Subject: New 20 kg robot arm

Hello,

We build industrial robots and sell them through dealers. They keep asking for a floor-mounted six-axis arm that handles, stacks and polishes parts and tends moulding machines. Please design one. We expect to sell 800 a year.

It carries 20 kg, with the load's centre up to 50 mm in front of the tool face and near its axis. The tool face must reach at least 1,650 mm from the swing axis and return to a point within ±0.1 mm. The swing should cover at least 270°. Swing, shoulder and elbow should each turn at 100°/s or more, and the three wrist axes at 240°/s.

The arm may weigh 260 kg at most, with a foot no larger than 500 mm square. Our floor plates have eight M16 anchors, at (±183, ±141) and (±141, ±183) mm from the swing axis. Tools fit ISO 9409-1-50-4-M6.

The control cabinet exists and stays outside the arm. It supplies 220 V and 5.6 kW through two cables with size 16B plugs, one of 40 poles and one of 16.

The arms work in dry, dusty halls inside guarded cells, so IP40 is enough. When power fails, the arm must stay where it is. If the control fails, something must still stop the swing from full speed with the full load.

Dealers' fitters have hand tools and no measuring equipment. They must be able to change motors and wear parts on site and find the zero positions again.

We mill, turn, cut and bend sheet, weld, paint and assemble ourselves. Our suppliers cast, forge, extrude and mould most metals, plastics and rubbers, cut and grind gears, and do heat treatment and plating.

Regards,
Product management

# The design

## What full reach asks of the joints

The axes are 170 mm from swing to shoulder, 730 to the elbow, then 145 up and 825.5 along to the wrist, and 140 to the tool face. Reach is 170 + 730 + √(825.5² + 145²) + 140 = 1,878 mm.

With the load 50 mm further out, the shoulder J2 holds 20 × 9.81 × 1.758 = 345 N m of payload. The arm's own weight adds about 635, so 980 in all. The wrist tilt J5 holds 20 × 9.81 × 0.19 = 37 N m, plus about 3 for the wrist.

An error of 0.1 mm at full reach is 11 arc seconds at J1. So every joint ends in a cycloidal or strain-wave reducer with its own output bearing.

## Where the motors go

| Choice | Alternative | Why it loses |
|---|---|---|
| J3 drive in the elbow | At the shoulder, with a parallel link | Takes 13.3 kg off the elbow, or 95 of 980 N m, but adds a link and bearings and restricts folding |
| J1 motor 105 beside its axis | On the axis | Closes the cable way; an outside loop would have to follow 310° |
| J5 motor 157 back, with a belt | In line with J5 | The motor is 130 long; the 168 fork leaves 35 on each side of the tilt housing |
| J6 motor in the tilt housing | In the forearm, with bevel gears | Adds play; the 1.2 kg motor sits so near J5 that it costs under 1 N m |

## Six drives against their loads

| Axis | Motor and ratio | Holds, N m | Rated / peak, N m | °/s at 3,000 rpm or less |
|---|---|---|---|---|
| J1 | 2 kW, 96/24 × 36.75 = 147 | upright axis | 750 / 2,200 | 122 |
| J2 | 3 kW, 121 | 980 | 1,175 / 2,500 | 148 |
| J3 | 1.2 kW, 126 | 365 | 405 / 1,020 | 136 |
| J4 | 400 W, 31/24 × 50 | 39 | 57 / 120 | 273 |
| J5 | 400 W, 24/20 × 50 | 40 | 51 / 95 | 300 |
| J6 | 200 W, 50 | load near axis | 22 / 66 | 360 |

J1's 2 kW motor would not do at J2: 6.4 N m × 121 × 0.85 gives 658 N m. The J4 reducer's bearing sees about 270 N m of tilt at rest, where its class allows 580.

## A one-sided arm that carries its own cables

The upper arm sits beside the shoulder and elbow barrels, so both motors can lie in line with their reducers. The load then hangs about 215 mm to the side of the arm's middle. Some 71 kg beyond the elbow twists the arm with 71 × 9.81 × 0.215 = 150 N m, which calls for a closed box section.

At the waist the arm is about 160 × 105 outside and 126 × 77 inside. J2's peak bends it with 2,500,000 / 287,000 = 9 MPa, so stiffness and casting set the 14 mm wall. The same hollow takes the cable conduit.

## Stopping a runaway swing

Stretched and loaded, the arm has about 170 kg m². At 122°/s that is ½ × 170 × 2.13² = 385 J, and motor and gears add about 90. An M20 screw under the turret strikes a bolt that slides in a steel anchor at the back of the base. One of two steel tubes on the bolt then folds, by up to 23 mm. A failed control may keep pushing with 14 kN, which adds 14 × 23 = 322 J to the 475: 797 in all. A tube of 5052 aluminium would fold at 26 kN and take only 600. In S235, at 320 MPa, the mean force is 6 × 320 × 3 × √(14.5 × 3) = 38 kN, so 23 mm of folding takes 874 J. The anchor's tongue is 18 wide for this force, which bends it with 38,000 × 9 / 1,029 = 332 MPa; it yields at about 430. The first fold can peak at π × 14.5 × 3 × 320 = 44 kN, and the corner's root then sees 44,000 × 11.2 / 1,146 = 430 MPa, so the tongue must be made wider.

J2 and J3 have steel blocks in polyurethane buffers. They bear the arm while a motor is changed; of moving axes they catch only a jogged or sinking one.

## Getting cables through turning joints

The harness rises through J1 inside an acetal liner and hangs from the turret on the axis. Over 400 mm takes the ±155°, so the twist stays below 390° a metre. Two conduit loops on the outside pass J2 and J3. In J4 a standing acetal sleeve keeps the cables off the fast hollow shaft. J6's short lead passes through a hollow trunnion at J5.

An encoder board in the connector box is backed by two lithium cells behind diodes. One cell can be changed while the other keeps the turn counts.

## Pieces, materials and processes

The links have closed rooms that need sand cores in any mould, and 800 sets a year suit sand patterns. Most faces get 3 to 6 mm of stock, and pulled walls about 1.5° of draft.

| Pieces | Material | Process |
|---|---|---|
| Base; its weight loads no drive | Ductile iron | Sand-cast, milled |
| Turret, upper arm, elbow, forearm, tilt housing | A356, heat-treated | Cored sand casting, milled; forearm root turned |
| Caps and covers | A356 | Sand-cast, rim milled |
| Connector box, shroud, flat covers, brackets | DC01, S235 | Laser-cut, bent or welded where needed |
| J1 gears | 16MnCr5 | Hobbed, case-hardened, bore ground |
| Cable tube, J4 ring, trunnion, J6 adapter, tool flange | C45 | Turned, drilled |
| Stop blocks, J1 anchor | C45 | Milled; anchor quenched and tempered |
| Washer bars | C45 | Laser-cut |
| J4 shaft | 7075-T6 | Turned, grooved |
| Pulleys, gland plates | 6061-T6 | Turned |
| Motor plates, bearing bridge | 6061-T6 | Laser-cut, milled |
| Conduit clamps, sleeve holder, belt adjuster | 6061-T6 | Milled |
| Liner, sleeve, cell clamp | Acetal | Turned, sawn, milled |
| J1 buffers | S235, normalised | Sawn tube |
| J2 and J3 buffers | Polyurethane | Moulded on |
| Wrist gaskets | NBR | Die-cut |

Motors, reducers, bearings, belts, seals, glands, connectors, cells and screws are bought. The reducers of J1, J2, J3 and J6 are ordered with our bolt patterns.

## Building and servicing it

1. Fit the J1 stop to the base, then the turret with its reducer, the cable tube and the liner.
2. Add the J1 motor, the J2 drive and the upper arm.
3. Build the elbow and forearm with their drives, then bolt them on in turn.
4. Fit the connector box, thread the harness outward from it, tie it and fit its earth lugs.
5. Close the covers.

Each motor can be reached behind a cover or the shroud, or at the wrist by taking off the tool flange and J6 unit. The brake leaves with the motor, so J2 or J3 would then let the arm fall. The fitter therefore first jogs J2 back and J3 down, about 2° past their limits, and opens each brake for a moment, so that the weight settles on the stops. It presses J2 against its buffer with 9.81 × (23.5 × 0.30 + 51 × 0.37) = 254 N m and J3 with about 160, and the motors hold nothing. If a dead motor can't be jogged, the arm is hung in a sling, from the hoist that lifted it into place, before a motor screw is loosened. At J4 and J5 the tool comes off before motor or belt is loosened. The J5 belt has a tension screw; the J4 motor slides in slots. How to set their tension without a meter is still to be worked out. The wrist leads and their sleeve run through the loop of the J4 belt, so the leads must be unplugged and both drawn out of the shaft before it can be changed. At zero, a gauge with two pins enters a pair of reamed holes across each joint. The holes are 40 mm apart at J1 to J5 and 80 at J6, which needs a gauge of its own. Neither gauge is in the model yet.

## Check against the brief

| Target | Verdict |
|---|---|
| 20 kg, 50 mm out | Met at rest: J2 at 980 of 1,175 N m, J3 at 365 of 405. Not shown in motion: the rms torque of both has to be worked out for the hardest cycle |
| Reach 1,650 mm | Met: 1,878 |
| ±0.1 mm | To be tested. J1's spur gears alone allow 2 × 0.08 / 84 / 36.75 × 1,878 = 0.10 mm in all; the reducers' lost motion has to be added before release |
| Swing 270° | Met: 310° |
| 100 and 240°/s | Met: at least 122 and 273 |
| 260 kg | Met: 230, to be weighed |
| Foot, anchors, tool face | Met: 430 mm square, both patterns as given; the connector box overhangs the foot by about 130 at the back |
| 220 V, 5.6 kW | Voltage met. Motor ratings add up to 7.2 kW, so the drives must be capped at 5.6 together, and a hard cycle tested at that |
| 16B plugs | Poles met: 40 and 16. The cabinet's pin layout must be asked for |
| IP40 | To be tested |
| Holds without power | To be tested; all six motors have spring-applied brakes. J2's must hold 980 / 121 = 8.1 N m, which its data sheet has to confirm |
| Stops a runaway swing | Not shown: 874 against 797 J with the drive still pushing is too close on an assumed 320 MPa. Sample tubes must be crushed and the anchor's tongue widened first; then the stop is to be tested |
| Service on site | Not yet met: the zero gauges and a way to set belt tension are missing. Then to be tested with fitters, with J2 and J3 resting on their stops; changing the harness is the hardest job, then the J4 belt |
| 800 a year | Processes suit it; not costed |

Weak spots still open:

- In a hard cycle at full reach J2 carries an estimated 1,120 N m rms, 5% below its rating. That is too little for an estimate; if the full sum leaves no more, J2 needs a stronger motor.
- At the 127 N m that its motor could give, the J5 belt would pull 127 / 35 / 0.0191 = 190 N, above its working tension of about 143. J4's is similar. The brakes sit behind these belts, so a torn one drops the load. The drives are therefore set to no more than 143 × 0.0191 × 35 = 95 N m for J5 and about 120 for J4, which costs some acceleration. Against the drop, J4 and J5 need brakes on the driven side of their belts.
- At full speed the controller must brake J2 and J3 before their stops. The wrist axes have no stops. The buyer must be asked if these five axes also need stops for a failed control.
- After an overrun the J1 tubes, bolt, washers and nut are renewed. The harness twists in J1 and is a wear part, changed whole from the connector box to the fork; its life is to be tested.

design.py (build123d, millimetres) builds the pieces and their assembly, and ends with product, the parts list, where each made piece names the folder of its shop programs. Its other words: bodies: what moves as one, the first standing still; joins: how the copies of a body hold; joints: a tree, each at 0 in the pose drawn; couples: gears, screws, belts and cables; order: each copy with the way it comes from, and how far; show: about six seconds of the product at work; stands: false if it is held, hung or bolted down; mounted: what a wall, door or bench holds; yearly: how many are made in a year; spec: the ratings, loads, sizes and flows of such a product; drives: what moves each axis; tools: tool points with their payload; unit: two parts of one bought reducer or screw; harnesses: wires and cables with their ends, holds and runs, cut to length. Part 1 of 5:

FILE: design.py
import functools
import math
from bisect import bisect
from itertools import accumulate
from typing import NamedTuple

from build123d import *


# ================================================================ kinds of feature and of bought unit
class Holes(NamedTuple):
    """Like holes that go into a face. kind: through, countersunk, tapped, tapped through, reamed or reamed to the end. seat: a counterbore that comes down to the face from above."""
    on: Plane
    at: list
    d: float
    depth: float
    kind: str = "through"
    seat: float = 0
    above: float = 0
    fine: float = 0
    point: bool = True  # False: a flat bottom

    @property
    def pitch(self):
        return self.fine or PITCH[self.d]

    @property
    def drill(self):
        if "tapped" in self.kind:
            return self.d - self.fine if self.fine else TAP_DRILL[self.d]
        return REAM_DRILL[self.d] if "reamed" in self.kind else self.d


class Seat(NamedTuple):
    """A round bore from above a face to a depth under it, with a lead-in at the face. With no depth it is a spot face."""
    on: Plane
    d: float
    depth: float = 0
    lead: float = 0
    above: float = 7


class Groove(NamedTuple):
    """The groove of an O-ring in a face, by its outer diameter."""
    on: Plane
    d: float


class Flat(NamedTuple):
    """A milled face with round corners."""
    on: Plane
    wide: float
    high: float
    corner: float = 10
    above: float = 7


class PinSlot(NamedTuple):
    """A slot for a dowel that only clocks a piece. It lies along the face's x, which points to the pilot or dowel that locates the piece."""
    on: Plane
    depth: float


class Motor(NamedTuple):
    """A servo motor with brake and encoder: its flange face is z = 0, its shaft points to +z, its sockets lie on +x."""
    name: str
    frame: float
    pilot: float
    circle: float
    bolt: float
    flange: float
    shaft: float
    shaft_long: float
    key: float
    end_screw: float
    stator: float
    brake: float
    encoder: float
    amps: float
    grams: float
    rpm: int = 3000


class Reducer(NamedTuple):
    """A reducer with its own output bearing. The back of its flange is z = 0; flange, body and output end at those heights."""
    name: str
    flange_d: float
    body_d: float
    output_d: float
    spigot: float
    flange: float
    body: float
    output: float
    bolts: list
    bolt: float
    output_bolts: list
    output_bolt: float
    input_d: float
    grams: float


def along_z(z, x=0, y=0, way=1):
    return Plane((x, y, z), (1, 0, 0), (0, 0, way))


def along_y(y, x=0, z=0, way=-1):
    """A face square to y. If it looks toward -y, its own x and y are the piece's x and z."""
    return Plane((x, y, z), (1, 0, 0), (0, way, 0))


def along_x(x, y=0, z=0, way=1):
    """A face square to x; its own y is the piece's z."""
    return Plane((x, y, z), (0, way, 0), (way, 0, 0))


def on_barrel(x, z, angle, r, y):
    """The face that touches a barrel about y at an angle above +x; its own x runs along the barrel."""
    out = Vector(1, 0, 0).rotate(Axis.Y, -angle)
    return Plane(Vector(x, y, z) + out * r, (0, 1, 0), out)


def side_cut(face, up, below, long, above):
    """The pocket whose wall is the face: an end mill comes down along it, and stops so far below its middle."""
    return Flat(Plane(face.origin + face.z_dir * 10.5 - Vector(up) * below, face.z_dir, up), 21, long, above=above)


def plug_hole(on, depth, kind="tapped", at=(0, 0)):
    """M10 x 1, for a taper plug to DIN 906."""
    return Holes(on, [at], 10, depth, kind, fine=1)


def zero_hole(on):
    """One of a pair across a joint: with the joint at zero, the pins of the mastering gauge enter both."""
    return Holes(on, CENTRE, PIN, 8, "reamed to the end")


def earth_hole(on, d):
    """For an earth screw, in a machined face that is left bare of paint; the lug points along the face's x."""
    return Holes(on, CENTRE, d, 2 * d + 2, "tapped")


def rim_seal(face, unit):
    """An O-ring just inside the rim of a carrier, round its whole face."""
    return Groove(face, unit.output_d - 4)


def block_cuts(seat):
    """A stop block stands in a slot across its pad, whose walls take the blow."""
    return {"block pad": Flat(seat.offset(BLOCK_FOOT), BLOCK_LONG + 24, BLOCK_PAD + 8, above=15),
            "block slot": Flat(seat, BLOCK_LONG + 1, BLOCK_WIDE, 6.5, BLOCK_FOOT + 1),
            "block screws": Holes(seat, BLOCK_SCREWS, 8, 13, "tapped")}


def sealed_pilot(joint, face, motor, depth):
    """The seat of a motor that looks into grease: a step for the O-ring, and the pilot bore under it."""
    return {f"{joint} motor seal": Seat(face, motor.pilot + 2 * O_GROOVE[1], O_GROOVE[0]),
            f"{joint} motor pilot": Seat(face.offset(-O_GROOVE[0]), motor.pilot, depth - O_GROOVE[0], 0.4)}


def polar(r, angle):
    return r * math.cos(math.radians(angle)), r * math.sin(math.radians(angle))


def circle_of(count, d, first=0):
    return [polar(d / 2, first + 360 * k / count) for k in range(count)]


def corners(x, y):
    return [(x, y), (-x, y), (-x, -y), (x, -y)]


def pair(x, y=0):
    return [(-x, y), (x, y)]


def belt_centres(teeth, small, large):
    straight = BELT_PITCH * (teeth - (small + large) / 2) / 4
    return straight + math.sqrt(straight ** 2 - ((large - small) * BELT_PITCH / math.pi) ** 2 / 8)


# ================================================================ standards
PITCH = {3: 0.5, 4: 0.7, 5: 0.8, 6: 1, 8: 1.25, 10: 1.5, 12: 1.75, 14: 2, 20: 2.5, 32: 1.5}
TAP_DRILL = {3: 2.5, 4: 3.3, 5: 4.2, 6: 5, 8: 6.8, 10: 8.5, 12: 10.2, 14: 12, 20: 17.5}
REAM_DRILL = {4: 3.9, 6: 5.8, 10: 9.8}
CLEAR = {3: 3.4, 4: 4.5, 5: 5.5, 6: 6.6, 8: 9, 10: 11, 12: 13.5, 14: 15.5}
CAP_HEAD = {3: (5.5, 2.5), 4: (7, 3), 5: (8.5, 4), 6: (10, 5), 8: (13, 6), 10: (16, 8), 12: (18, 10), 14: (21, 12), 20: (30, 17)}  # ISO 4762: head, key
SUNK_HEAD = 13.44  # ISO 10642, M6
DRILL_POINT = 0.3  # of the diameter
PLAY, WIDE_PLAY = 0.04, 0.1  # taken off a pilot, and off a short wide spigot
JOURNAL, SLIDE, FLOAT = 0.01, 0.02, 0.4  # a support bearing is tight on its journal (k5); its outer ring slides in the seat (H7), with end play
PIN, PIN_LONG = 4, 16  # small dowels
PIN_SLOT = (6, PIN + SLIDE)  # long and wide (4 F8)
# The rims of the links' milled faces are chamfered on the machine; hole mouths and edges out of its reach are deburred by hand before painting
EDGE_BREAK = 0.3  # left off the solids
LEAD = 0.8  # lead-in of each seat
DRAFT, STOCK, SIDE_STOCK = 1.5, 3, 6  # castings: stock on faces across the pull and along it
BLEND, SMALL_BLEND = 12, 4
SLOPE = math.tan(math.radians(DRAFT))
O_CORD, O_GROOVE = 2, (1.6, 2.65)  # every O-ring is squeezed 20 % and fills 74 % of its groove
CENTRE = [(0, 0)]
WASHERS = {8: (8.4, 16, 1.6), 10: (10.5, 20, 2)}  # ISO 7089: bore, outside, thickness
SERRATED, LUG_THICK = {4: (4.3, 8, 0.5), 5: (5.3, 10, 0.6)}, 0.8  # DIN 6798 A, pressed flat under the ring lug of an earth wire

# ================================================================ axes and pose
SHOULDER_X, SHOULDER_Z = 170, 494.6
ARM_LENGTH, ELBOW_OFFSET, FOREARM_LENGTH, FLANGE_X = 730, 145, 825.5, 140
RANGE = {"J1": (-155, 155), "J2": (-140, 65), "J3": (-75, 110), "J4": (-180, 180), "J5": (-115, 115), "J6": (-360, 360)}
GAUGE = 40  # from pin to pin of the mastering gauge
POSE = {"J1": 0, "J2": 33.5, "J3": -0.8, "J4": 0, "J5": 33, "J6": 0}  # from upper arm upright, forearm and flange level

FLOOR = Location()
ARM = Pos(SHOULDER_X, 0, SHOULDER_Z) * Rot(0, -POSE["J2"], 0)
ELBOW = ARM * Pos(0, 0, ARM_LENGTH) * Rot(0, -POSE["J3"], 0) * Pos(0, 0, ELBOW_OFFSET)  # on the J4 line, above J3
HAND = ELBOW * Pos(FOREARM_LENGTH, 0, 0) * Rot(0, -POSE["J5"], 0)

# ================================================================ bought drives
# Frames, ratios and masses are those of the catalogue classes; pilots and bolt circles of the reducers are fitted to this arm
# The reducers' maker drills the flanges of a series to the robot maker's drawing, so each is ordered with the pattern in its name
MOTOR_J1 = Motor("2 kW", 130, 110, 145, 8, 13, 22, 55, 6, 6, 125, 35, 25, 9.5, 10500)
MOTOR_J2 = Motor("3 kW", 130, 110, 145, 8, 13, 22, 55, 6, 6, 175, 38, 25, 13, 15000, 2500)  # 11.5 N m; it runs up to 3000 rpm
MOTOR_J3 = Motor("1.2 kW", 110, 95, 130, 8, 12, 19, 45, 6, 6, 135, 33, 22, 5, 7000)
MOTOR_WRIST = Motor("400 W", 60, 50, 70, 5, 7, 14, 30, 5, 5, 78, 30, 22, 2.8, 1700)
MOTOR_J6 = Motor("200 W", 60, 50, 70, 5, 7, 11, 25, 4, 4, 56, 26, 19, 1.6, 1200)
PILOT_HIGH = {130: 6, 110: 5, 60: 3}
SOCKET_BLOCK = (16, 44)  # on the side of the 130 frames: high, wide
REAR_BLOCK = (13, 20, 18)  # beside the encoder of the J3 motor, so that its plugs lie in the mouth of the barrel

BAR_J2, BAR_J3, BAR_THICK = (46, 32, 26), (38, 25, 20), 4.76  # washer bars: from the axis, screw pitch, width
ROWS_J2, ROWS_J3 = ([(side * x, k * step) for side in (-1, 1) for k in (-1, 0, 1)] for x, step, _ in (BAR_J2, BAR_J3))
REDUCER_J1 = Reducer("hollow cycloidal reducer size 100 36.75:1, flanges to order: case 10 x 11 on 233, carrier 9 x M12 on 142",
                     250, 199, 176, 13, 22, 45, 53, circle_of(10, 233, 18), 10, circle_of(9, 142), 12, 84, 19500)
REDUCER_J2 = Reducer("two-crank cycloidal reducer size 125 121:1, flanges to order: case 12 x 11 on 202, carrier 2 rows of 3 x M14, 92 x 32",
                     221, 182, 160, 25, 25, 49, 55, circle_of(12, 202, 15), 10, ROWS_J2, 14, 36, 13900)
REDUCER_J3 = Reducer("two-crank cycloidal reducer size 42 126:1, flanges to order: case 12 x 9 on 144, carrier 2 rows of 3 x M10, 76 x 25",
                     159, 128, 118, 20, 20, 40, 46, circle_of(12, 144, 15), 8, ROWS_J3, 10, 32, 6300)
REDUCER_J4 = Reducer("hollow strain wave reducer size 32 50:1", 142, 120, 112, 17, 16, 22, 27, circle_of(12, 132, 15), 6, circle_of(12, 100, 15), 5, 45, 4500)
REDUCER_J5 = Reducer("strain wave reducer size 25 50:1 with input shaft", 110, 88, 68, 6, 10, 22, 29, circle_of(8, 99, 22.5), 5, circle_of(6, 42), 6, 26, 1600)
REDUCER_J6 = Reducer("strain wave reducer size 20 50:1, greased for life, flange to order: output 8 x M4 on 44",
                     93, 79, 54, 3, 7, 36, 40, circle_of(8, 84, 22.5), 4, circle_of(8, 44, 22.5), 4, 30, 980)
J1_HOLLOW, SPIGOT_J6, SPIGOT_SEAL = 66, 58, 4.5  # the last: from a cycloidal reducer's flange to the O-ring on its spigot
J6_DOWEL = (0, 12)  # it clocks the tool flange; the eight screws carry 140 N m by friction

BELT_PITCH, BELT_WIDE, BELT_BACK, BELT_CORD = 5, 8, 1.7, 0.57  # HTD 5M
GROOVE_DEEP, GROOVE_R, GROOVE_TIP, GROOVE_FLARE = 2.16, 1.56, 0.48, 7  # the groove of HTD 5M: radii of bottom and tips, and the angle of each flank
PULLEY_GAP, PULLEY_HUB, PULLEY_HUB_D, PULLEY_FLANGE, PULLEY_FACE, PULLEY_NOSE = 10, 7.5, 30, 1.5, 10, (28, 2.5)
TEETH_J4, TEETH_J5 = (53, 24, 31), (85, 20, 24)  # belt, driver, driven
MODULE, PINION_TEETH, WHEEL_TEETH, BACKLASH = 1.75, 24, 96, 0.08  # J1 input stage
PINION_WIDE, WHEEL_WIDE, WHEEL_WEB, WHEEL_BORE, WHEEL_RECESS, WHEEL_Z = 22, 16, 9, 80, 114, 260
END_WASHER = (32, 3.04)
PINION_HUB_D, PINION_LONG = 34, MOTOR_J1.shaft_long - PULLEY_GAP + 0.5  # the hub stands on the shaft's shoulder, and the end washer clamps it there
WHEEL_BOLTS = Holes(along_z(WHEEL_WEB), circle_of(6, 98), CLEAR[6], WHEEL_WEB)
BEARINGS = {"6815": (75, 95, 10), "6810": (50, 65, 7), "6816": (80, 100, 10)}
LIP_SEAL = (62, 80, 7)

# ================================================================ fittings that several links share
BRACKET_THICK, BRACKET_HEEL, BRACKET_WIDE, BRACKET_HIGH, BRACKET_TONGUE = 1.9, 6.5, 28, 40, 12
BRACKET_HOLES = pair(8)
BRACKET_NECK, BRACKET_SLOT = (27, 16), (14, 10, 3)  # for cable ties: height and size
BRACKET_REACH = 19.5  # from the screws to the back of the tongue
GLAND_PLATE, GLAND_BOSS, GLAND_THREAD, GLAND_BOLTS = (100, 6), (64, 54, 18), 32, circle_of(4, 86, 45)
CONDUIT_D, CONDUIT_BORE, GLAND_LONG = 28.5, 21, 20  # corrugated conduit NW23, heavy wall
CLAMP_LONG, CLAMP_HIGH, CLAMP_WIDE, CLAMP_BORE, CLAMP_SCREWS, CLAMP_PINS = 86, 23, 18, 28, pair(36), pair(23)
# Stop blocks of J2 and J3: a steel key in a polyurethane buffer. At the peak torque of J2 it takes 19.5 kN: 75 MPa on the lug, 130 MPa in the slot
# They catch an axis that is jogged or sinks past its limit (20 J, or 32 degrees a second on J2). At speed the controller brakes before the limit
BLOCK_LONG, BLOCK_WIDE, BLOCK_HEAD, BLOCK_SCREWS = 72, 20, 14, [(-3, 0), (21, 0)]
BLOCK_FOOT, BLOCK_NOSE, BLOCK_PAD, BLOCK_TAIL = 10, 22, 54, 6.5  # the nose reaches over the hub
BUFFER_SIDE, BUFFER_END = 8, 3
PLATE_LONG, PLATE_WIDE, PLATE_EAR, PLATE_THICK, PLATE_SLOTS, PLATE_TRAVEL = 60, 96, 36, 6.35, corners(10, 41), 3  # motor plate
PLATE_SCREW_LONG, PLATE_WASHER = 16, (9, 0.8)  # M4 to ISO 10644: its captive washer bridges the slot

# ================================================================ base
FOOT_HALF, FOOT_CUT, FOOT_PAD, FOOT_WAIST, FOOT_LOW, FOOT_TOP = 215, 155, 115, 186, 4, 20
CONE_R, CONE_FILLET, NECK_R, CONE_TOP, BASE_TOP, BASE_WALL = 175, 7, 149, 148, 203, 16
DECK_LOW, DECK_TOP, J1_FLANGE_Z = 158, 188, 237
J1_OUTPUT_Z = J1_FLANGE_Z - REDUCER_J1.output
COLLAR_X, COLLAR_HALF, COLLAR_TOP, COLLAR_WINDOW = -178, 97, 174, (124, 76)
BOX_BACK, BOX_HALF, BOX_LOW, BOX_HIGH, BOX_SHEET, BEND_R = -312, 106, 23, 181, 1.9, 2
BOX_Z = (BOX_LOW + BOX_HIGH) / 2
BOX_FRONT = [(-153, BOX_LOW), (-146, 30), (-118, CONE_TOP), (-118, BOX_HIGH)]  # about 4 from the raw cone and neck
BOX_FRAME, BOX_PLATE, FRAME_WINDOW, FRAME_SCREWS = 4.76, 4.76, (178, 124), corners(96, 66)
RATING_PLATE, RATING_AT = (96, 80, 0.76), (-234, 101)
HAN_CUT, HAN_FLANGE, HAN_SCREWS, HAN_ROWS = (86, 35), (113, 43), corners(51.5, 16), (33, -22)  # Han 16B bulkhead housing
TRAY, TRAY_Z = (104, 170), 44
BOARD_SIZE, BOARD_AT, BOARD_HOLES, STANDOFF = (64, 116, 1.6), (-250, 18), corners(27, 53), 12
# The far side of the box has a hatch: the cells come away on its cover, and a hand reaches board, tie and earth lugs
HATCH_FACE, HATCH, HATCH_COVER, HATCH_SCREWS, CLINCH_HOLE = along_y(BOX_HALF, -245, BOX_Z, 1), (106, 102), (126, 138), corners(44, 61), 5.4
CELL, CELL_CLAMP = (14.5, 50), (54, 21, 12)  # ER14505
CELL_SCREWS = [(0, -21.5), (0, 21.5)]
CELL_PAD, CELL_PAD_FITTED = (40, 30, 3), 2  # the clamp stands on the hatch cover, and only this foam presses the cells
CELL_Z = CELL_PAD_FITTED + CELL[0] / 2
BULKHEAD_BRACKET, EARTH_AT = (0, COLLAR_WINDOW[1] / 2 + 14), (-45, 54)
PLATE_EARTH = (-72, 33)
TUBE_D, TUBE_BORE, TUBE_PILOT, TUBE_FLANGE, TUBE_TOP = 62, 50.8, 68, (92, 6), 304
TUBE_LEAD = (57.5, 6.2)  # 20 degrees, for the lip seal (ISO 6194)
TUBE_SEAT, TUBE_SEAL = 21, 14  # the pilot's length, and its O-ring
LINER_BORE, LINER_HEAD, LINER_LONG = 44, (60, 8), 156  # an acetal liner hangs in the tube and stands out at both ends
BOTTOM_D, BOTTOM_Z, BOTTOM_SHEET = 343, 8, 1.52  # the plate that closes the base
# The J1 stop: its stem lies in a slot of the base. A bolt slides in its tongue, with a crush tube of mild steel on each side as the buffer
# A tube, of 11/16 inch, bears the drive's peak torque. In an overrun it folds, and stops the loaded arm from full speed even if its motor still pushes.
# Tubes, bolt, washers and nut are then renewed. The nut, of class 05, is only snug, in thread locker; it lies flush with the bolt's tip, so its face takes the blow
J1_STOP_THICK, J1_STOP_STEM, J1_STOP_TONGUE, J1_STOP_SCREWS = 19.05, (102, 28), (169, 18), [(-113, 0), (-132, 0)]  # each end: from the axis, width
J1_STOP_Z = BASE_TOP - J1_STOP_THICK
J1_BUFFER_D, J1_BUFFER_WALL, J1_BUFFER_LONG, J1_BUFFER_X, J1_BUFFER_ROOM = 17.462, 3, 36.5, -157, 13  # the last: for its folds, from its axis
DRAIN_ANGLE, DRAIN_R, DRAIN_Z = 100, 48, 171  # old grease comes down round the cable tube into a sump under the carrier, and leaves through the deck
SUMP_SEAL, SUMP_DEEP = 114, 4
DRAIN = polar(DRAIN_R, DRAIN_ANGLE)
DRAIN_MOUTH = Plane((*polar(NECK_R + 1, DRAIN_ANGLE), DRAIN_Z), (0, 0, 1), (*polar(1, DRAIN_ANGLE), 0))
BASE_CUTS = {
    "pads": Flat(along_z(0, way=-1), 2 * FOOT_HALF + 10, 2 * FOOT_HALF + 10),
    "bottom seat": Seat(along_z(FOOT_LOW, way=-1), BOTTOM_D + 1, BOTTOM_Z - FOOT_LOW),
    "bottom screws": Holes(along_z(BOTTOM_Z, way=-1), circle_of(6, 331, 30), 4, 8, "tapped"),
    "deck underside": Seat(along_z(DECK_LOW, way=-1), 170),
    "tube screws": Holes(along_z(DECK_LOW, way=-1), circle_of(4, 81, 45), 5, 12, "tapped"),
    "top": Seat(along_z(BASE_TOP), 2 * NECK_R + 10),
    "carrier seat": Seat(along_z(DECK_TOP), REDUCER_J1.output_d, DECK_TOP - J1_OUTPUT_Z, LEAD),
    "deck": Seat(along_z(DECK_TOP), 204),
    "tube seat": Seat(along_z(DECK_LOW, way=-1), TUBE_PILOT, 34, LEAD),
    "carrier screws": Holes(along_z(J1_OUTPUT_Z), REDUCER_J1.output_bolts, CLEAR[12], J1_OUTPUT_Z - DECK_LOW),
    "anchors": Holes(along_z(0, way=-1), corners(183, 141) + corners(141, 183), 18, FOOT_TOP),
    "eye bolts": Holes(along_z(0, way=-1), corners(159, 159), 12, FOOT_TOP, "tapped through"),  # for lifting by four DIN 580 M12
    "dowels": Holes(along_z(0, way=-1), corners(142, 142)[::2], 10, 11, "reamed"),
    "collar": Flat(along_x(COLLAR_X, 0, BOX_Z - 1, -1), 2 * BOX_HALF + 14, BOX_HIGH - BOX_LOW, above=9),
    "box screws": Holes(along_x(COLLAR_X, 0, BOX_Z, -1), corners(78, 48), 6, 12, "tapped"),
    "earth screw": earth_hole(along_x(COLLAR_X, -EARTH_AT[0], BOX_Z + EARTH_AT[1], -1), 5),
    "stop slot": Flat(along_z(J1_STOP_Z, -130), 66, J1_STOP_STEM[1] + 0.4, 6.5, J1_STOP_THICK + 1),
    "stop screws": Holes(along_z(J1_STOP_Z), J1_STOP_SCREWS, 10, 19, "tapped"),
    "buffer room": Flat(along_z(BOX_HIGH, J1_BUFFER_X), 2 * J1_BUFFER_ROOM, 120, above=BASE_TOP - BOX_HIGH + 1),
    "rim seal": rim_seal(along_z(J1_OUTPUT_Z), REDUCER_J1),
    "sump seal": Seat(along_z(J1_OUTPUT_Z), SUMP_SEAL, O_GROOVE[0]),
    "sump": Seat(along_z(J1_OUTPUT_Z), SUMP_SEAL - 2 * O_GROOVE[1], SUMP_DEEP),
    "drain": Holes(along_z(J1_OUTPUT_Z), [DRAIN], 8.5, J1_OUTPUT_Z - DRAIN_Z + 2),
    "drain plug": plug_hole(DRAIN_MOUTH, 12),
    "drain way": Holes(DRAIN_MOUTH, CENTRE, 8.5, NECK_R - DRAIN_R - 2),
    "J1 zero": zero_hole(along_y(NECK_R + 1, 0, BASE_TOP + 1 - GAUGE / 2, 1)),
}

# ================================================================ turret
SKIRT_R, SKIRT_LOW, RIM_R, RIM_LOW, RIM_TOP = 157, 205, 166, 255, 272
BARREL_R, BARREL_BORE, BARREL_FACE, BARREL_END, J2_MOTOR_Y = 113, 194, -83, 160, -32
# height, back and front in x, near and far in y, fullness
COLUMN = [(262, -62, 164, -96, 126, 2.7), (290, -58, 165, -88, 126, 2.9), (320, -50, 171, -81, 126, 3), (345, -32, 187, -78, 125, 3.1),
          (368, -8, 210, -77, 125, 3.2), (392, 18, 233, -76, 128, 3.4), (420, 42, 246, -76, 134, 3.6), (470, 66, 246, -74, 134, 3.6)]
COLUMN_BLEND = 10
TURRET_WALL, TURRET_DECK, GEAR_ROOF = 14, 302, 279
TURRET_GLAND = along_y(-115, -21, 331)
HOUSING_R, HOUSING_NEAR, HOUSING_FAR = 59, 107, 86
J1_MOTOR_X, J1_MOTOR_Z, MOTOR_PAD_BACK = -MODULE * (PINION_TEETH + WHEEL_TEETH) / 2, 313, -184
# The head of a cap screw of class 12.9 strikes the bolt of the J1 buffers, and passes the raw neck by 4.6. The lug backs its boss on both sides
STOP_SCREW_X, STOP_SCREW_D, STOP_SCREW_LONG, STOP_BOSS_D, STOP_BOSS_TOP, STOP_LUG_X = 169, 20, 40, 36, 260, 174
GREASE_INLET = along_x(175, 0, 265)
SHROUD_HALF, SHROUD_SHEET, SHROUD_TOP = 70, 1.52, 505
WRAP_SHEET = BOX_SHEET  # the shroud's wrap is stiff enough to be tumbled
SHROUD = [(MOTOR_PAD_BACK, 288), (MOTOR_PAD_BACK, 335), (-172, 390), (-172, 482), (-149, SHROUD_TOP), (55, SHROUD_TOP)]
# The shroud's sides close on foam strips, which lie along this line on the motor pad and on a cast seat
SEAT_X, SEAT_HALF, LEDGE_HALF, STRIP, STRIP_FITTED = -36, 78, 65, (6, 3), 2.2
SHROUD_SEAT = [(MOTOR_PAD_BACK, J1_MOTOR_Z), (SEAT_X, J1_MOTOR_Z), (SEAT_X, 392), (18, 392), (42, 421), (57, 470), (57, SHROUD_TOP)]
# The harness hangs on the J1 axis from under the shroud's roof, so that over 400 of its length take the twist
HANGER_X, HANGER_BAR, HANGER_SCREWS, HANGER_LEGS, HANGER_TIE_Z = 14, (132, 14), pair(45), (0, -56), 455
HANGER_FACE = along_x(HANGER_X, 0, 496, -1)
SIDE_COVER = [(28, 320), (105, 322), (154, 341), (190, 378), (28, 378)]
SIDE_COVER_Y, SIDE_COVER_DEEP, SIDE_COVER_SCREWS = 131, 42, [(38, 350), (150, 369)]
CAP_R, CAP_LONG, CAP_FOOT, CAP_WALL = 108, 55, 8, 5
CAP_SEAT, CAP_SEAT_STOCK = (20, 10, 4.9), 2  # the floor of each flute is milled for its screw's head: long, wide, corner
J1_FACE, J1_MOTOR_FACE = along_z(J1_FLANGE_Z, way=-1), along_z(J1_MOTOR_Z, J1_MOTOR_X)
J2_FACE, J2_MOTOR_FACE = along_y(BARREL_FACE, SHOULDER_X, SHOULDER_Z), along_y(J2_MOTOR_Y, SHOULDER_X, SHOULDER_Z, 1)
J2_CAP_FACE = along_y(BARREL_END, SHOULDER_X, SHOULDER_Z, 1)
J2_BLOCK_ANGLE = -30
J2_BLOCK = on_barrel(SHOULDER_X, SHOULDER_Z, J2_BLOCK_ANGLE, 111, BARREL_FACE - BLOCK_NOSE + BLOCK_LONG / 2)
J2_OUTLET = on_barrel(SHOULDER_X, SHOULDER_Z, 150, BARREL_R - 1, -47)  # for grease
ZERO_ANGLE = {"J2": 150, "J3": 180}
TURRET_CUTS = {
    "skirt": Seat(along_z(SKIRT_LOW, way=-1), 2 * STOP_SCREW_X + STOP_BOSS_D + 6),
    "flange seat": Seat(along_z(SKIRT_LOW, way=-1), REDUCER_J1.flange_d + 4, J1_FLANGE_Z - SKIRT_LOW, LEAD),
    "J1 pilot": Seat(J1_FACE, REDUCER_J1.body_d, REDUCER_J1.spigot + 1, LEAD),
    "gear roof": Seat(along_z(GEAR_ROOF, way=-1), 178),
    "bearing seat": Seat(along_z(GEAR_ROOF, way=-1), BEARINGS["6815"][1] + SLIDE, BEARINGS["6815"][2] + FLOAT, LEAD),
    "bearing relief": Seat(along_z(GEAR_ROOF + 10, way=-1), 88, 1),
    "seal seat": Seat(along_z(GEAR_ROOF + 11, way=-1), LIP_SEAL[1], LIP_SEAL[2], LEAD),
    "tube hole": Seat(along_z(GEAR_ROOF + 18, way=-1), TUBE_D + 4, 9),
    "J1 screws": Holes(J1_FACE, REDUCER_J1.bolts, 10, 21, "tapped"),
    "stop screw": Holes(along_z(SKIRT_LOW, STOP_SCREW_X, way=-1), CENTRE, STOP_SCREW_D, STOP_SCREW_LONG + 4, "tapped", point=False),
    "grease inlet": plug_hole(GREASE_INLET, 12),
    "inlet way": Holes(GREASE_INLET, CENTRE, 7, 82),
    "motor pad": Flat(along_z(J1_MOTOR_Z, -124), 171, 2 * SHROUD_HALF + 4, above=4),
    **sealed_pilot("J1", J1_MOTOR_FACE, MOTOR_J1, 7),
    "pinion room": Seat(J1_MOTOR_FACE.offset(-7), 50, 59),
    "J1 motor screws": Holes(J1_MOTOR_FACE, circle_of(4, MOTOR_J1.circle, 45), 8, 15, "tapped"),
    "hanger seat": side_cut(HANGER_FACE, (0, 0, 1), 13, 2 * LEDGE_HALF + 30, 28),
    "hanger screws": Holes(HANGER_FACE, HANGER_SCREWS, 5, 11, "tapped"),
    "shroud ledge": Flat(along_z(SHROUD_TOP, 29), 54, 2 * SEAT_HALF + 24),
    "shroud top screws": Holes(along_z(SHROUD_TOP, 42), [(0, -30), (0, 30)], 5, 10, "tapped"),
    "pad back": side_cut(along_x(MOTOR_PAD_BACK, 0, J1_MOTOR_Z, -1), (0, 0, 1), 57, 170, 64),
    "shroud back screws": Holes(along_x(MOTOR_PAD_BACK, 0, 298, -1), pair(30), 5, 10, "tapped"),
    "grease port": plug_hole(along_x(MOTOR_PAD_BACK, 0, GEAR_ROOF, -1), 16, "tapped through"),
    "J2 face": Seat(J2_FACE, 2 * BARREL_R + 24),
    "J2 pilot": Seat(J2_FACE, REDUCER_J2.body_d, REDUCER_J2.spigot + 1, LEAD),
    "J2 screws": Holes(J2_FACE, REDUCER_J2.bolts, 10, 23, "tapped"),
    "gland face": Seat(TURRET_GLAND, GLAND_PLATE[0] + 8),
    "gland screws": Holes(TURRET_GLAND, GLAND_BOLTS, 5, 12, "tapped"),
    "cap face": Seat(J2_CAP_FACE, 2 * BARREL_R + 4, above=12),
    "cap screws": Holes(J2_CAP_FACE, circle_of(4, 206), 5, 14, "tapped"),
    "J2 motor face": Seat(J2_MOTOR_FACE, 176),
    **sealed_pilot("J2", J2_MOTOR_FACE, MOTOR_J2, 30),
    "J2 outlet": plug_hole(J2_OUTLET, 12),
    "outlet way": Holes(J2_OUTLET, CENTRE, 7.5, 58),
    "J2 motor screws": Holes(J2_MOTOR_FACE, circle_of(4, MOTOR_J2.circle, 45), 8, 16, "tapped"),
    "side face": Flat(along_y(SIDE_COVER_Y, 112, 345, 1), 200, 69, above=5),
    "side screws": Holes(along_y(SIDE_COVER_Y, way=1), [(x, -z) for x, z in SIDE_COVER_SCREWS], 5, 11, "tapped"),
    "earth screw": earth_hole(Plane((134, SIDE_COVER_Y, 351), (-1, 0, 0), (0, 1, 0)), 5),
    **block_cuts(J2_BLOCK),
    "block pad tail": Flat(Plane(J2_BLOCK.location * Pos(BLOCK_LONG / 2 + 26, 0, BLOCK_TAIL)), 42, BLOCK_PAD + 24, above=15),
    "spare thread": Holes(along_y(-77.5, 127, 363), CENTRE, 8, 9, "tapped"),
    "J1 zero": zero_hole(along_y(SKIRT_R, 0, BASE_TOP + 1 + GAUGE / 2, 1)),
    "J2 zero": zero_hole(on_barrel(SHOULDER_X, SHOULDER_Z, ZERO_ANGLE["J2"], BARREL_R - 0.5, BARREL_FACE - 1 + GAUGE / 2)),
}

# ================================================================ upper arm: J2 is its y axis, and it stands along z
HUB_R, TOP_HUB_R, WAIST_ARC, ARM_CHAMFER, ARM_WALL, ARM_PARTING = 119, 95, 2900, 14, 14, -100
HUB_Y, TOP_HUB_Y = -85, -56
BOW_R, BOW_Y, BOW_Z = 1050, -267, 305  # the outer face: its radius and its crown
ARCH = [(-82, 44), (-121, 100), (-154, 200), (-164, 310), (-152, 440), (-125, 560), (-86, 650), (-53, 692)]  # the inner face
RECESS_J2, RECESS_J3 = [(0, 91), (92, 41)], [(643, 39), (ARM_LENGTH, 66)]
FLOOR_J2, FLOOR_J3 = along_y(-166), along_y(-126, 0, ARM_LENGTH)
HUB_J2, HUB_J3 = along_y(HUB_Y, way=1), along_y(TOP_HUB_Y, 0, ARM_LENGTH, 1)
HOLLOW = [(78, 78), (200, 78), (400, 62), (560, 66), (666, 60)]  # place along the arm, half width
CLAMPS_Z, BOSSES_Z, BOSS_X, BOSS_D = (147, 586), (184, 550), 32, 32
FLUTE_Z, FLUTE_LONG, FLUTE_DEEP, FLUTE_R = 371, 366, 6, 21
LUG_WIDE, LUG_CREST, LUG_HIGH, LUG_BEYOND, OVERRUN = 34, 12, 15, {"J2": 30, "J3": 0}, 2  # stop lugs; beyond: past the parting
LUG_SWEEP = TOP_HUB_R + LUG_HIGH + 7
J3_BLOCK_ANGLE, BAR_PAD, GREASE_ROOM = 4, 1.5, 6
# One O-ring shuts each carrier's whole face. A second, off centre, keeps the grease gun's pressure from the screws, which go in with flange sealant
HUB_SEALS = {"J2": (along_y(HUB_Y - 53, 0, -16.5, 1), 76), "J3": (along_y(TOP_HUB_Y - 44, 0, ARM_LENGTH - 12.5, 1), 64)}


def on_bow(z, x=0):
    """The face that touches the upper arm's outer side."""
    rise = (z - BOW_Z) / BOW_R
    out = Vector(0, -math.sqrt(1 - rise ** 2), rise)
    return Plane(Vector(x, BOW_Y + BOW_R, BOW_Z) + out * BOW_R, (1, 0, 0), out)


BAR_SEATS = {joint: [(floor.shift_origin(floor.origin + Vector(side * x, 0, 0)), wide + 2, 2 * step + wide + 2) for side in (-1, 1)]
             for joint, floor, (x, step, wide) in (("J2", FLOOR_J2, BAR_J2), ("J3", FLOOR_J3, BAR_J3))}
ARM_EARTH = Plane((14, FLOOR_J2.origin.Y + STOCK, 92), (0, 0, 1), (0, -1, 0))
ARM_CUTS = {
    "J2 rim": Seat(HUB_J2, 2 * HUB_R + 44),
    "J2 flange room": Seat(HUB_J2, REDUCER_J2.flange_d + 3, 36, LEAD),
    "J2 body room": Seat(HUB_J2.offset(-36), REDUCER_J2.body_d + 4, 13),
    "J2 pilot": Seat(HUB_J2.offset(-49), REDUCER_J2.output_d, 4, LEAD),
    "J3 rim": Seat(HUB_J3, 2 * LUG_SWEEP),
    "J3 flange room": Seat(HUB_J3, REDUCER_J3.flange_d + 5, 29, LEAD),
    "J3 body room": Seat(HUB_J3.offset(-29), REDUCER_J3.body_d + 4, 11),
    "J3 pilot": Seat(HUB_J3.offset(-40), REDUCER_J3.output_d, 4, LEAD),
    **{f"{joint} bar seat {k}": Flat(face, wide + 6, long + 6) for joint, seats in BAR_SEATS.items() for k, (face, wide, long) in enumerate(seats, 1)},
    "J2 screws": Holes(HUB_J2.offset(-53), ROWS_J2, CLEAR[14], 31),
    "J3 screws": Holes(HUB_J3.offset(-44), ROWS_J3, CLEAR[10], 29),
    "J2 grease port": plug_hole(FLOOR_J2.offset(-BAR_PAD), 17, "tapped through", (0, -42)),
    "J3 grease port": plug_hole(FLOOR_J3.offset(-BAR_PAD), 15, "tapped through", (0, -32)),
    **{f"{joint} seal": Seat(face, d, O_GROOVE[0]) for joint, (face, d) in HUB_SEALS.items()},
    **{f"{joint} grease room": Seat(face, d - 2 * O_GROOVE[1], GREASE_ROOM) for joint, (face, d) in HUB_SEALS.items()},
    "J2 rim seal": rim_seal(HUB_J2.offset(-53), REDUCER_J2),
    "J3 rim seal": rim_seal(HUB_J3.offset(-44), REDUCER_J3),
    "earth seat": Flat(Plane(ARM_EARTH.location * Pos(5, 0)), 32, 22),
    "earth screw": earth_hole(ARM_EARTH, 5),
    "spare thread": Holes(on_barrel(0, ARM_LENGTH, J3_BLOCK_ANGLE + 3, TOP_HUB_R, -107), CENTRE, 6, 7, "tapped"),
    "lower clamp screws": Holes(on_bow(CLAMPS_Z[0]), CLAMP_SCREWS, CLEAR[6], ARM_WALL + 3, "countersunk"),
    "upper clamp screws": Holes(on_bow(CLAMPS_Z[1]), CLAMP_SCREWS, CLEAR[6], ARM_WALL + 3, "countersunk"),
    **{f"boss {k}": Holes(on_bow(z, x).offset(0.7), CENTRE, 6, 9, "tapped") for k, (z, x) in enumerate(((z, x) for z in BOSSES_Z for x in (-BOSS_X, BOSS_X)), 1)},
    "J2 zero": zero_hole(on_barrel(0, 0, ZERO_ANGLE["J2"], HUB_R, BARREL_FACE - 1 - GAUGE / 2)),
    "J3 zero": zero_hole(on_barrel(0, ARM_LENGTH, ZERO_ANGLE["J3"], TOP_HUB_R, TOP_HUB_Y + 1 - GAUGE / 2)),
}
CLAMP_SEATS = [on_bow(z).offset(-ARM_WALL - 2) for z in CLAMPS_Z]

# ================================================================ elbow: J4 is its x axis, and J3 lies under its origin
ELBOW_R, ELBOW_BORE, ELBOW_FACE, ELBOW_END, J3_MOTOR_Y = 93, 152, -54, 177, -8
ELBOW_BACK, ELBOW_NOSE, ELBOW_SIDE, ELBOW_WALL = -48, 195, 83, 8
# place along x, bottom and top in z, near and far in y, fullness
HEAD = [(ELBOW_BACK - SIDE_STOCK, -50, 107, -74, 74, 2.8), (0, -52, 111, -87, 84, 3), (60, -54, 112, -91, 86, 2.9), (110, -64, 108, -90, 85, 2.5),
        (160, -74, 88, -83, 81, 2.2), (ELBOW_NOSE + SIDE_STOCK, -75, 74, -74, 74, 2)]
WEB = [(-172, -80, 82, -46, 88, 4), (-142, -86, 97, -48, 96, 4), (-112, -80, 103, -49, 98, 3.6), (-86, -66, 122, -49, 95, 3.3),
       (-62, -48, 156, -49, 86, 3), (-42, -40, 178, -50, 66, 2.7), (-12, -36, 184, -50, 56, 2.6)]
WEB_ROOM = [(-120, -42, 72, -2, 74, 3), (-80, -36, 104, -6, 68, 3), (-50, -26, 134, -34, 54, 3), (-15, -22, 140, -42, 48, 3)]
TIE_BAR, TIE_BAR_D = (32, -52), 10  # cast across the web: it keeps the J3 leads from the J4 shaft
TOP_BOSSES, TOP_BOSS_SCREWS = [(88, 119), (158, 97)], [(0, -34), (0, 34)]
ELBOW_GLAND = along_y(-ELBOW_SIDE - 2, 27, 37)
# A window in the far side, through which the J4 motor is plugged and the leads are tied
ACCESS_FACE, ACCESS, ACCESS_COVER, ACCESS_SCREWS = along_y(88, 58, 30, 1), (84, 72), (108, 96), corners(46, 40)
J4_FLANGE_X, J4_MOTOR_X, J4_MOTOR_Z, BRIDGE_X, LEDGE_Y = 173, -14, belt_centres(*TEETH_J4), -21, 34
BRIDGE_THICK, BRIDGE_D, BRIDGE_ARM, BRIDGE_RISE, BRIDGE_SCREWS = 9.53, 75, (116, 26), 9, pair(45)
BRIDGE_BRACKET, BRIDGE_PINS = along_z(BRIDGE_THICK, 44, 14), pair(53, -6)
J4_ZERO_X = 205
SHAFT_BORE, SHAFT_D, SHAFT_FLANGE, SHAFT_BOLTS, SHAFT_X = 29, 37, (70, 6), circle_of(4, 61, 45), 146  # J4 shaft
# The acetal sleeve is pressed to a shoulder in its holder; its far end runs in the J4 ring, whose lip shuts it in with room to grow warm
# The harness is tied on the axis, to the holder's horn
SLEEVE_D, SLEEVE_WALL, SLEEVE_BACK, SLEEVE_LONG, SLEEVE_SEAT, SLEEVE_LIP = 25.4, 2, -50, 256, 25.7, 23.5
HOLDER_BAR, HOLDER_D, HOLDER_HIGH, HOLDER_ARCH, HOLDER_HORN, HORN_GAP = (104, 13), 36, 22, (76, 14), (8, 10, 9), 6
ELBOW_EARTH = Plane((ELBOW_BACK + 7, -39, 90), (0, 0, -1), (-1, 0, 0))  # sunk under the back cover's rim
# The web runs on round the barrel as a rib, which dies out underneath: its centre off J3, and its section as radius and y
BARREL_RIB_AT, BARREL_RIB = (3, 4), [(85, 46), (95, 69), (83, 95)]
BACK_COVER = [(0, -50, 107, -75, 75, 2.8), (16, -48, 103, -72, 72, 2.8), (34, -42, 93, -66, 66, 2.7), (49, -33, 78, -55, 55, 2.6), (58, -22, 60, -42, 42, 2.5)]

BACK_COVER_WALL, BACK_COVER_SEAT, BACK_SCREWS = 5, 18, [(-67, 48), (67, 48), (-46, -33), (46, -33)]
ELBOW_CAP_R, ELBOW_CAP_FOOT, ELBOW_CAP_LONG = 86, 8, 14
J3_FACE, J3_MOTOR_FACE = along_y(ELBOW_FACE, 0, -ELBOW_OFFSET), along_y(J3_MOTOR_Y, 0, -ELBOW_OFFSET, 1)
J3_CAP_FACE, J4_FACE = along_y(ELBOW_END, 0, -ELBOW_OFFSET, 1), along_x(J4_FLANGE_X)
J3_BLOCK = on_barrel(0, -ELBOW_OFFSET, J3_BLOCK_ANGLE, 87, ELBOW_FACE - BLOCK_NOSE + BLOCK_LONG / 2)
J3_OUTLET = on_barrel(0, -ELBOW_OFFSET, 210, ELBOW_R - 0.5, -22)  # for grease
J4_MOTOR_FACE = Plane((J4_MOTOR_X, 0, J4_MOTOR_Z), (0, 0, -1), (-1, 0, 0))
ELBOW_CUTS = {
    "J3 face": Seat(J3_FACE, 2 * LUG_SWEEP, above=40),
    "J3 pilot": Seat(J3_FACE, REDUCER_J3.body_d, REDUCER_J3.spigot + 1, LEAD),
    "J3 screws": Holes(J3_FACE, REDUCER_J3.bolts, 8, 18, "tapped"),
    "gland face": Seat(ELBOW_GLAND, GLAND_PLATE[0] + 8),
    "gland screws": Holes(ELBOW_GLAND, GLAND_BOLTS, 5, 12, "tapped"),
    "cap face": Seat(J3_CAP_FACE, 2 * ELBOW_R),
    "cap screws": Holes(J3_CAP_FACE, circle_of(4, 162, 45), 4, 10, "tapped"),
    "J3 motor face": Seat(J3_MOTOR_FACE, ELBOW_BORE - 2),
    **sealed_pilot("J3", J3_MOTOR_FACE, MOTOR_J3, 30),
    "J3 outlet": plug_hole(J3_OUTLET, 12),
    "outlet way": Holes(J3_OUTLET, CENTRE, 7.5, 46),
    "J3 motor screws": Holes(J3_MOTOR_FACE, circle_of(4, MOTOR_J3.circle, 45), 8, 16, "tapped"),
    "nose": Seat(along_x(ELBOW_NOSE), 166),
    "J4 flange room": Seat(along_x(ELBOW_NOSE), REDUCER_J4.flange_d + 1, ELBOW_NOSE - J4_FLANGE_X, 0.4),
    "J4 pilot": Seat(J4_FACE, REDUCER_J4.body_d, 24, LEAD),
    "J4 screws": Holes(J4_FACE, REDUCER_J4.bolts, 6, 16, "tapped"),
    "back": Flat(along_x(ELBOW_BACK, 0, 30, -1), 170, 170, 30),
    "back screws": Holes(along_x(ELBOW_BACK, way=-1), BACK_SCREWS, 4, 9, "tapped"),
    "earth seat": Flat(Plane(ELBOW_EARTH.location * Pos(7, 0)), 24, 10.5, 5, 8),
    "earth screw": earth_hole(ELBOW_EARTH, 4),
    "motor ledges": Flat(J4_MOTOR_FACE, PLATE_EAR + 4, PLATE_WIDE + 1, 5, 36),
    "motor plate screws": Holes(J4_MOTOR_FACE, PLATE_SLOTS, 4, 11, "tapped"),
    "bridge ledges": Flat(along_x(BRIDGE_X, way=-1), BRIDGE_ARM[0] + 2, BRIDGE_ARM[1] + 8, 5, 4),
    "bridge screws": Holes(along_x(BRIDGE_X, way=-1), BRIDGE_SCREWS, 5, 12, "tapped"),
    "bridge dowels": Holes(along_x(BRIDGE_X, way=-1), BRIDGE_PINS, PIN, 9, "reamed"),
    "access face": Flat(ACCESS_FACE, ACCESS_COVER[0] + 8, ACCESS_COVER[1] + 8),
    "access screws": Holes(ACCESS_FACE, ACCESS_SCREWS, 4, 8, "tapped"),
    **{f"top boss {k}": Flat(along_z(z, x), 30, 110) for k, (x, z) in enumerate(TOP_BOSSES, 1)},
    **{f"top boss {k} screws": Holes(along_z(z, x), TOP_BOSS_SCREWS, 6, 9, "tapped") for k, (x, z) in enumerate(TOP_BOSSES, 1)},
    **block_cuts(J3_BLOCK),
    "J3 zero": zero_hole(on_barrel(0, -ELBOW_OFFSET, ZERO_ANGLE["J3"], ELBOW_R, TOP_HUB_Y + 1 + GAUGE / 2)),
    "J4 zero": zero_hole(along_y(81, J4_ZERO_X - GAUGE, 0, 1)),
}

# ================================================================ forearm, in the elbow's frame
RING_X, RING_D, ROOT_SPIGOT = 197, 146, (84, 3)
ROOT_X, ROOT_R, ROOT_THICK, ROOT_BOLTS, ROOT_DOWEL = 214, 71, 22, circle_of(6, 122, 30), [(-61, 0)]
# place along x, half width in y, half height in z, fullness, height of the ribs
NECK = [(232, 58, 58, 2, 10), (254, 50, 50, 2, 10), (285, 46, 46, 2, 9), (350, 45, 45, 2, 9), (430, 46, 45, 2, 9),
        (480, 52, 47, 2.1, 8), (520, 64, 52, 2.4, 5), (555, 76, 57, 2.8, 2), (596, 80, 60, 3, 0)]
RIBS, RIB_HALF, NECK_BORE = 6, 17, 70
FORK_HALF, FORK_GAP, FORK_RIM, CHEEK_Y = 84, 51, 11, 64
FORK = [(592, 62), (690, 68), (FOREARM_LENGTH, 67)]
CROTCH = [(696, -76), (745, -16), (746, 0), (745, 16), (696, 76)]
GASKET, GASKET_FITTED = 1, 0.8
COVER_RIM, COVER_HIGH, COVER_BEVEL, COVER_TAIL, COVER_WALL, COVER_SEAT = 7, 28, 18, 28, 4, 8
COVER_SCREWS = [(FOREARM_LENGTH + 61.5, 0), *((x, side * z) for x, z in ((792, 61.5), (672, 61.5), (564, 49)) for side in (1, -1))]
J5_MOTOR_X, J5_MOTOR_Y = FOREARM_LENGTH - belt_centres(*TEETH_J5), -72
J5_FACE, J5_FAR_FACE = along_y(-CHEEK_Y, FOREARM_LENGTH), along_y(CHEEK_Y + 2, FOREARM_LENGTH, 0, 1)
J5_MOTOR_FACE = along_y(J5_MOTOR_Y, J5_MOTOR_X)
WINDOW_X, WINDOW = 628, (152, 76)  # for the cables, in the far cheek
ADJUSTER, ADJUSTER_SCREWS, ADJUSTER_AXIS = (10, 32, 16), [(0, -10), (0, 10)], 11
ADJUSTER_FACE = along_y(-CHEEK_Y, J5_MOTOR_X + PLATE_LONG / 2 + 13)
FORK_BAR, FORK_BAR_LONG = (582, -4), 28  # a cast bridge in the fork: the harness is tied to it where it leaves the neck
CHEEK_BRACKET = Plane((728, CHEEK_Y + 2, -22), (-1, 0, 0), (0, 1, 0))
FOREARM_EARTH = Plane((724, CHEEK_Y + 2, 30), (-1, 0, 0), (0, 1, 0))
ROOT_SPIGOT_R = (ROOT_SPIGOT[0] - WIDE_PLAY) / 2
# The turned root, as radius and x: the spigot with its lead-in, and the face
ROOT_PROFILE = [(ROOT_SPIGOT_R - 0.5, ROOT_X - ROOT_SPIGOT[1]), (ROOT_SPIGOT_R, ROOT_X - ROOT_SPIGOT[1] + 0.5), (ROOT_SPIGOT_R, ROOT_X), (ROOT_R + 1, ROOT_X)]
FOREARM_CUTS = {
    "root screws": Holes(along_x(ROOT_X, way=-1), ROOT_BOLTS, CLEAR[8], ROOT_THICK + 2),
    "root dowel": Holes(along_x(ROOT_X, way=-1), [(-y, z) for y, z in ROOT_DOWEL], 6, 10, "reamed to the end"),
    **{f"{side} rim": Flat(along_y(way * FORK_HALF, 712, 0, way), 390, 160) for side, way in (("near", -1), ("far", 1))},
    **{f"{side} cover screws": Holes(along_y(way * FORK_HALF, way=way), COVER_SCREWS, 4, 9, "tapped") for side, way in (("near", -1), ("far", 1))},
    "J5 face": Seat(J5_FACE, REDUCER_J5.flange_d + 1),
    "J5 pilot": Seat(J5_FACE, REDUCER_J5.body_d, 15, LEAD),
    "J5 screws": Holes(J5_FACE, REDUCER_J5.bolts, 5, 13, "tapped through"),
    "motor pads": Flat(J5_MOTOR_FACE, PLATE_LONG + 12, PLATE_WIDE + 6),
    "motor plate screws": Holes(J5_MOTOR_FACE, PLATE_SLOTS, 4, 11, "tapped"),
    "adjuster seat": Flat(ADJUSTER_FACE, 22, 48),
    "adjuster screws": Holes(ADJUSTER_FACE, ADJUSTER_SCREWS, 4, 11, "tapped"),
    "far face": Seat(J5_FAR_FACE, 110),
    "bearing seat": Seat(J5_FAR_FACE, BEARINGS["6816"][1] + SLIDE, BEARINGS["6816"][2] + FLOAT, LEAD),
    "bearing shoulder": Seat(J5_FAR_FACE.offset(-10), 94, 7),
    "cheek bracket seat": Flat(Plane(CHEEK_BRACKET.location * Pos(0, 6)), 40, 40),
    "cheek bracket screws": Holes(CHEEK_BRACKET, BRACKET_HOLES, 4, 9, "tapped"),
    "earth seat": Flat(Plane(FOREARM_EARTH.location * Pos(12, 0)), 46, 22),
    "earth screw": earth_hole(FOREARM_EARTH, 4)._replace(depth=8),
    "J5 zero": zero_hole(along_z(FORK[-1][1], FOREARM_LENGTH, 1.5 * GAUGE)),
}
SCALLOP_HIGH, SCALLOP_LONG, SCALLOP_ROOM, SCALLOP_CORNER = 14, 50, 8.5, 5  # the third: round the screw's axis


def scallop(y, z):
    """The seat of a root screw's head: a pocket between two ribs, milled from the nearest side, whose wall is the back of the flange."""
    upright = abs(z) > abs(y)
    out = Vector(0, 0, z).normalized() if upright else Vector(0, y, 0).normalized()
    shift = 0 if upright else math.copysign(SCALLOP_LONG / 2 - SCALLOP_ROOM - SCALLOP_CORNER, z)
    floor = Vector(ROOT_X + ROOT_THICK + SCALLOP_HIGH / 2, y, z + shift) - out * SCALLOP_ROOM
    return Flat(Plane(floor, (1, 0, 0), out), SCALLOP_HIGH, SCALLOP_LONG, SCALLOP_CORNER, 28)


SCALLOPS = [scallop(*p) for p in ROOT_BOLTS]

# ================================================================ tilt housing and output: J5 is their y axis, J6 their x axis
TILT_HALF, TILT_R, TILT_COLLAR, TILT_FRONT, TILT_HIGH = 49, 53, (60, 24), 68, 100
ADAPTER_X, ADAPTER_D, ADAPTER_THICK = 66, 94, 10
ADAPTER_FLOOR = ADAPTER_THICK - REDUCER_J6.spigot - O_GROOVE[0]  # an O-ring lies under the reducer's spigot
TRUNNION_BORE, TRUNNION_PILOT, TRUNNION_SHOULDER, TRUNNION_LONG, TRUNNION_BOLTS = 46, 54, (86, 7), 26, circle_of(6, 64, 30)
SNAP_RING = (76.5, 2.5, 2.65)  # DIN 471 for 80: groove, ring, groove width
TOOL_NECK, TOOL_D, TOOL_DISC, TOOL_X = 61, 70, 16, 113
TOOL_SPIGOT, TOOL_RECESS = (63, 6), (31.5, 6)  # ISO 9409-1-50-4-M6: h8 and H7
TOOL_ZERO_X = FLANGE_X - (TOOL_SPIGOT[1] + TOOL_DISC) / 2
TILT_NEAR, TILT_FAR = along_y(-TILT_HALF), along_y(TILT_HALF, way=1)
TILT_CUTS = {
    "near side": Flat(TILT_NEAR, 170, 140),
    "output pilot": Seat(TILT_NEAR, REDUCER_J5.output_d, 4, LEAD),
    "output screws": Holes(TILT_NEAR.offset(-4), REDUCER_J5.output_bolts, CLEAR[6], 14),
    "far side": Flat(TILT_FAR, 170, 140),
    "trunnion bore": Seat(TILT_FAR, TRUNNION_PILOT, TILT_HALF + 38, LEAD),
    "trunnion screws": Holes(TILT_FAR, TRUNNION_BOLTS, 4, 9, "tapped"),
    "front": Seat(along_x(TILT_FRONT), 150),
    "adapter seat": Seat(along_x(TILT_FRONT), ADAPTER_D, TILT_FRONT - ADAPTER_X, 0.4),
    "J6 screws": Holes(along_x(ADAPTER_X), REDUCER_J6.bolts, 4, 10, "tapped"),
    "J5 zero": zero_hole(along_z(TILT_R, 0, GAUGE / 2)),
    "J6 zero": zero_hole(along_z(TILT_HIGH / 2, TOOL_ZERO_X - 2 * GAUGE)),
}
TOOL_FACE = along_z(FLANGE_X - TOOL_X)
TOOL_CUTS = {
    "tool screws": Holes(TOOL_FACE, circle_of(4, 50, 45), 6, 10, "tapped"),
    "tool dowel": Holes(TOOL_FACE, [(25, 0)], 6, 8, "reamed"),
    "output screws": Holes(TOOL_FACE.offset(-7), REDUCER_J6.output_bolts, CLEAR[4], 17, seat=8, above=7),
}
TOOL_SLOT = PinSlot(Plane((*J6_DOWEL, 3), (0, -1, 0), (0, 0, -1)), 9)
TOOL_ZERO = zero_hole(along_y(TOOL_D / 2, 0, TOOL_ZERO_X - TOOL_X, 1))
RING_ZERO = zero_hole(along_x(RING_D / 2, 0, J4_ZERO_X - RING_X))
RING_FACE = along_z(ROOT_X - RING_X)
RING_CUTS = {
    "output screws": Holes(RING_FACE.offset(-6), REDUCER_J4.output_bolts, CLEAR[5], 8, seat=9.5, above=6),
    "forearm screws": Holes(RING_FACE, ROOT_BOLTS, 8, ROOT_X - RING_X, "tapped through"),
    "dowel": Holes(RING_FACE, ROOT_DOWEL, 6, 9, "reamed"),
}
ADAPTER_CUTS = {
    "motor screws": Holes(along_z(ADAPTER_THICK), circle_of(4, MOTOR_J6.circle, 45), 5, ADAPTER_THICK, "tapped through"),
    "reducer screws": Holes(along_z(ADAPTER_THICK), REDUCER_J6.bolts, CLEAR[4], ADAPTER_THICK),
}
ADAPTER_SEAL = Groove(along_z(0, way=-1), SPIGOT_J6)  # against the motor's flange
TRUNNION_SCREWS = Holes(along_z(TRUNNION_LONG - 8), TRUNNION_BOLTS, CLEAR[4], TRUNNION_LONG - 8, seat=8, above=8)
TRUNNION_BRACKET = Holes(Plane((27, 0, TRUNNION_LONG), (0, 1, 0), (0, 0, 1)), BRACKET_HOLES, 4, 7, "tapped")
TUBE_SCREWS = Holes(along_z(-TUBE_FLANGE[1], way=-1), BASE_CUTS["tube screws"].at, CLEAR[5], TUBE_FLANGE[1])
SHAFT_SCREWS = Holes(along_z(0, way=-1), SHAFT_BOLTS, CLEAR[4], SHAFT_FLANGE[1])
GLAND_SCREWS = Holes(along_z(0, way=-1), GLAND_BOLTS, CLEAR[5], GLAND_PLATE[1])
BLOCK_HOLES = Holes(along_z(BLOCK_FOOT + BLOCK_HEAD), BLOCK_SCREWS, CLEAR[8], BLOCK_FOOT + BLOCK_HEAD)
J1_STOP_HOLES = Holes(along_z(J1_STOP_THICK - 10.5), J1_STOP_SCREWS, CLEAR[10], J1_STOP_THICK - 10.5, seat=17, above=10.5)
SET_SCREW = Holes(along_x(PULLEY_HUB_D / 2, 0, PULLEY_HUB / 2), CENTRE, 4, 7, "tapped through")


# ================================================================ features
def turned(profile, on=Plane.XY):
    """A profile of (radius, height) revolved about a face's normal."""
    with BuildPart() as part:
        with BuildSketch(Plane(on.origin, on.x_dir, -on.y_dir)):
            Polygon(*profile, align=None)
        revolve(axis=Axis(on.origin, on.z_dir))
    return part.part


def rod(d, low, high, on=Plane.XY, bore=0):
    return turned([(bore / 2, low), (d / 2, low), (d / 2, high), (bore / 2, high)], on)


def prism(on, wide, high, low, top, corner):
    with BuildPart() as part:
        with BuildSketch(on.offset(low)):
            RectangleRounded(wide, high, corner)
        extrude(amount=top - low)
    return part.part


def pad(on, wide, high, deep, corner=3, draft=DRAFT):
    """A cast pad whose top lies on a face, and which widens toward its root."""
    with BuildPart() as part:
        for depth in (0, deep):
            grow = depth * math.tan(math.radians(draft))
            with BuildSketch(on.offset(-depth)):
                RectangleRounded(wide + 2 * grow, high + 2 * grow, corner + grow)
        loft(ruled=True)
    return part.part


def boss(on, d, deep):
    return turned([(0, 0), (d / 2, 0), (d / 2 + deep * SLOPE, -deep), (0, -deep)], on)


def rounded(points, r):
    with BuildSketch() as sketch:
        Polygon(*points, align=None)
        fillet(sketch.vertices(), r)
    return sketch.face()


def drafted(outline, near, far):
    """An outline in x and z, drawn with draft to both sides of the parting at y = 0."""
    with BuildPart() as part:
        for amount in (near, -far):
            if amount:
                extrude(Plane.XZ * outline, amount, taper=DRAFT)
    return part.part


def drilled_depth(holes):
    """How deep the drill's full diameter goes."""
    if holes.kind.startswith("tapped"):
        return holes.depth + holes.pitch * (2 if holes.kind == "tapped" else 4)
    return holes.depth + (1.5 if holes.kind == "reamed" else 0.5)
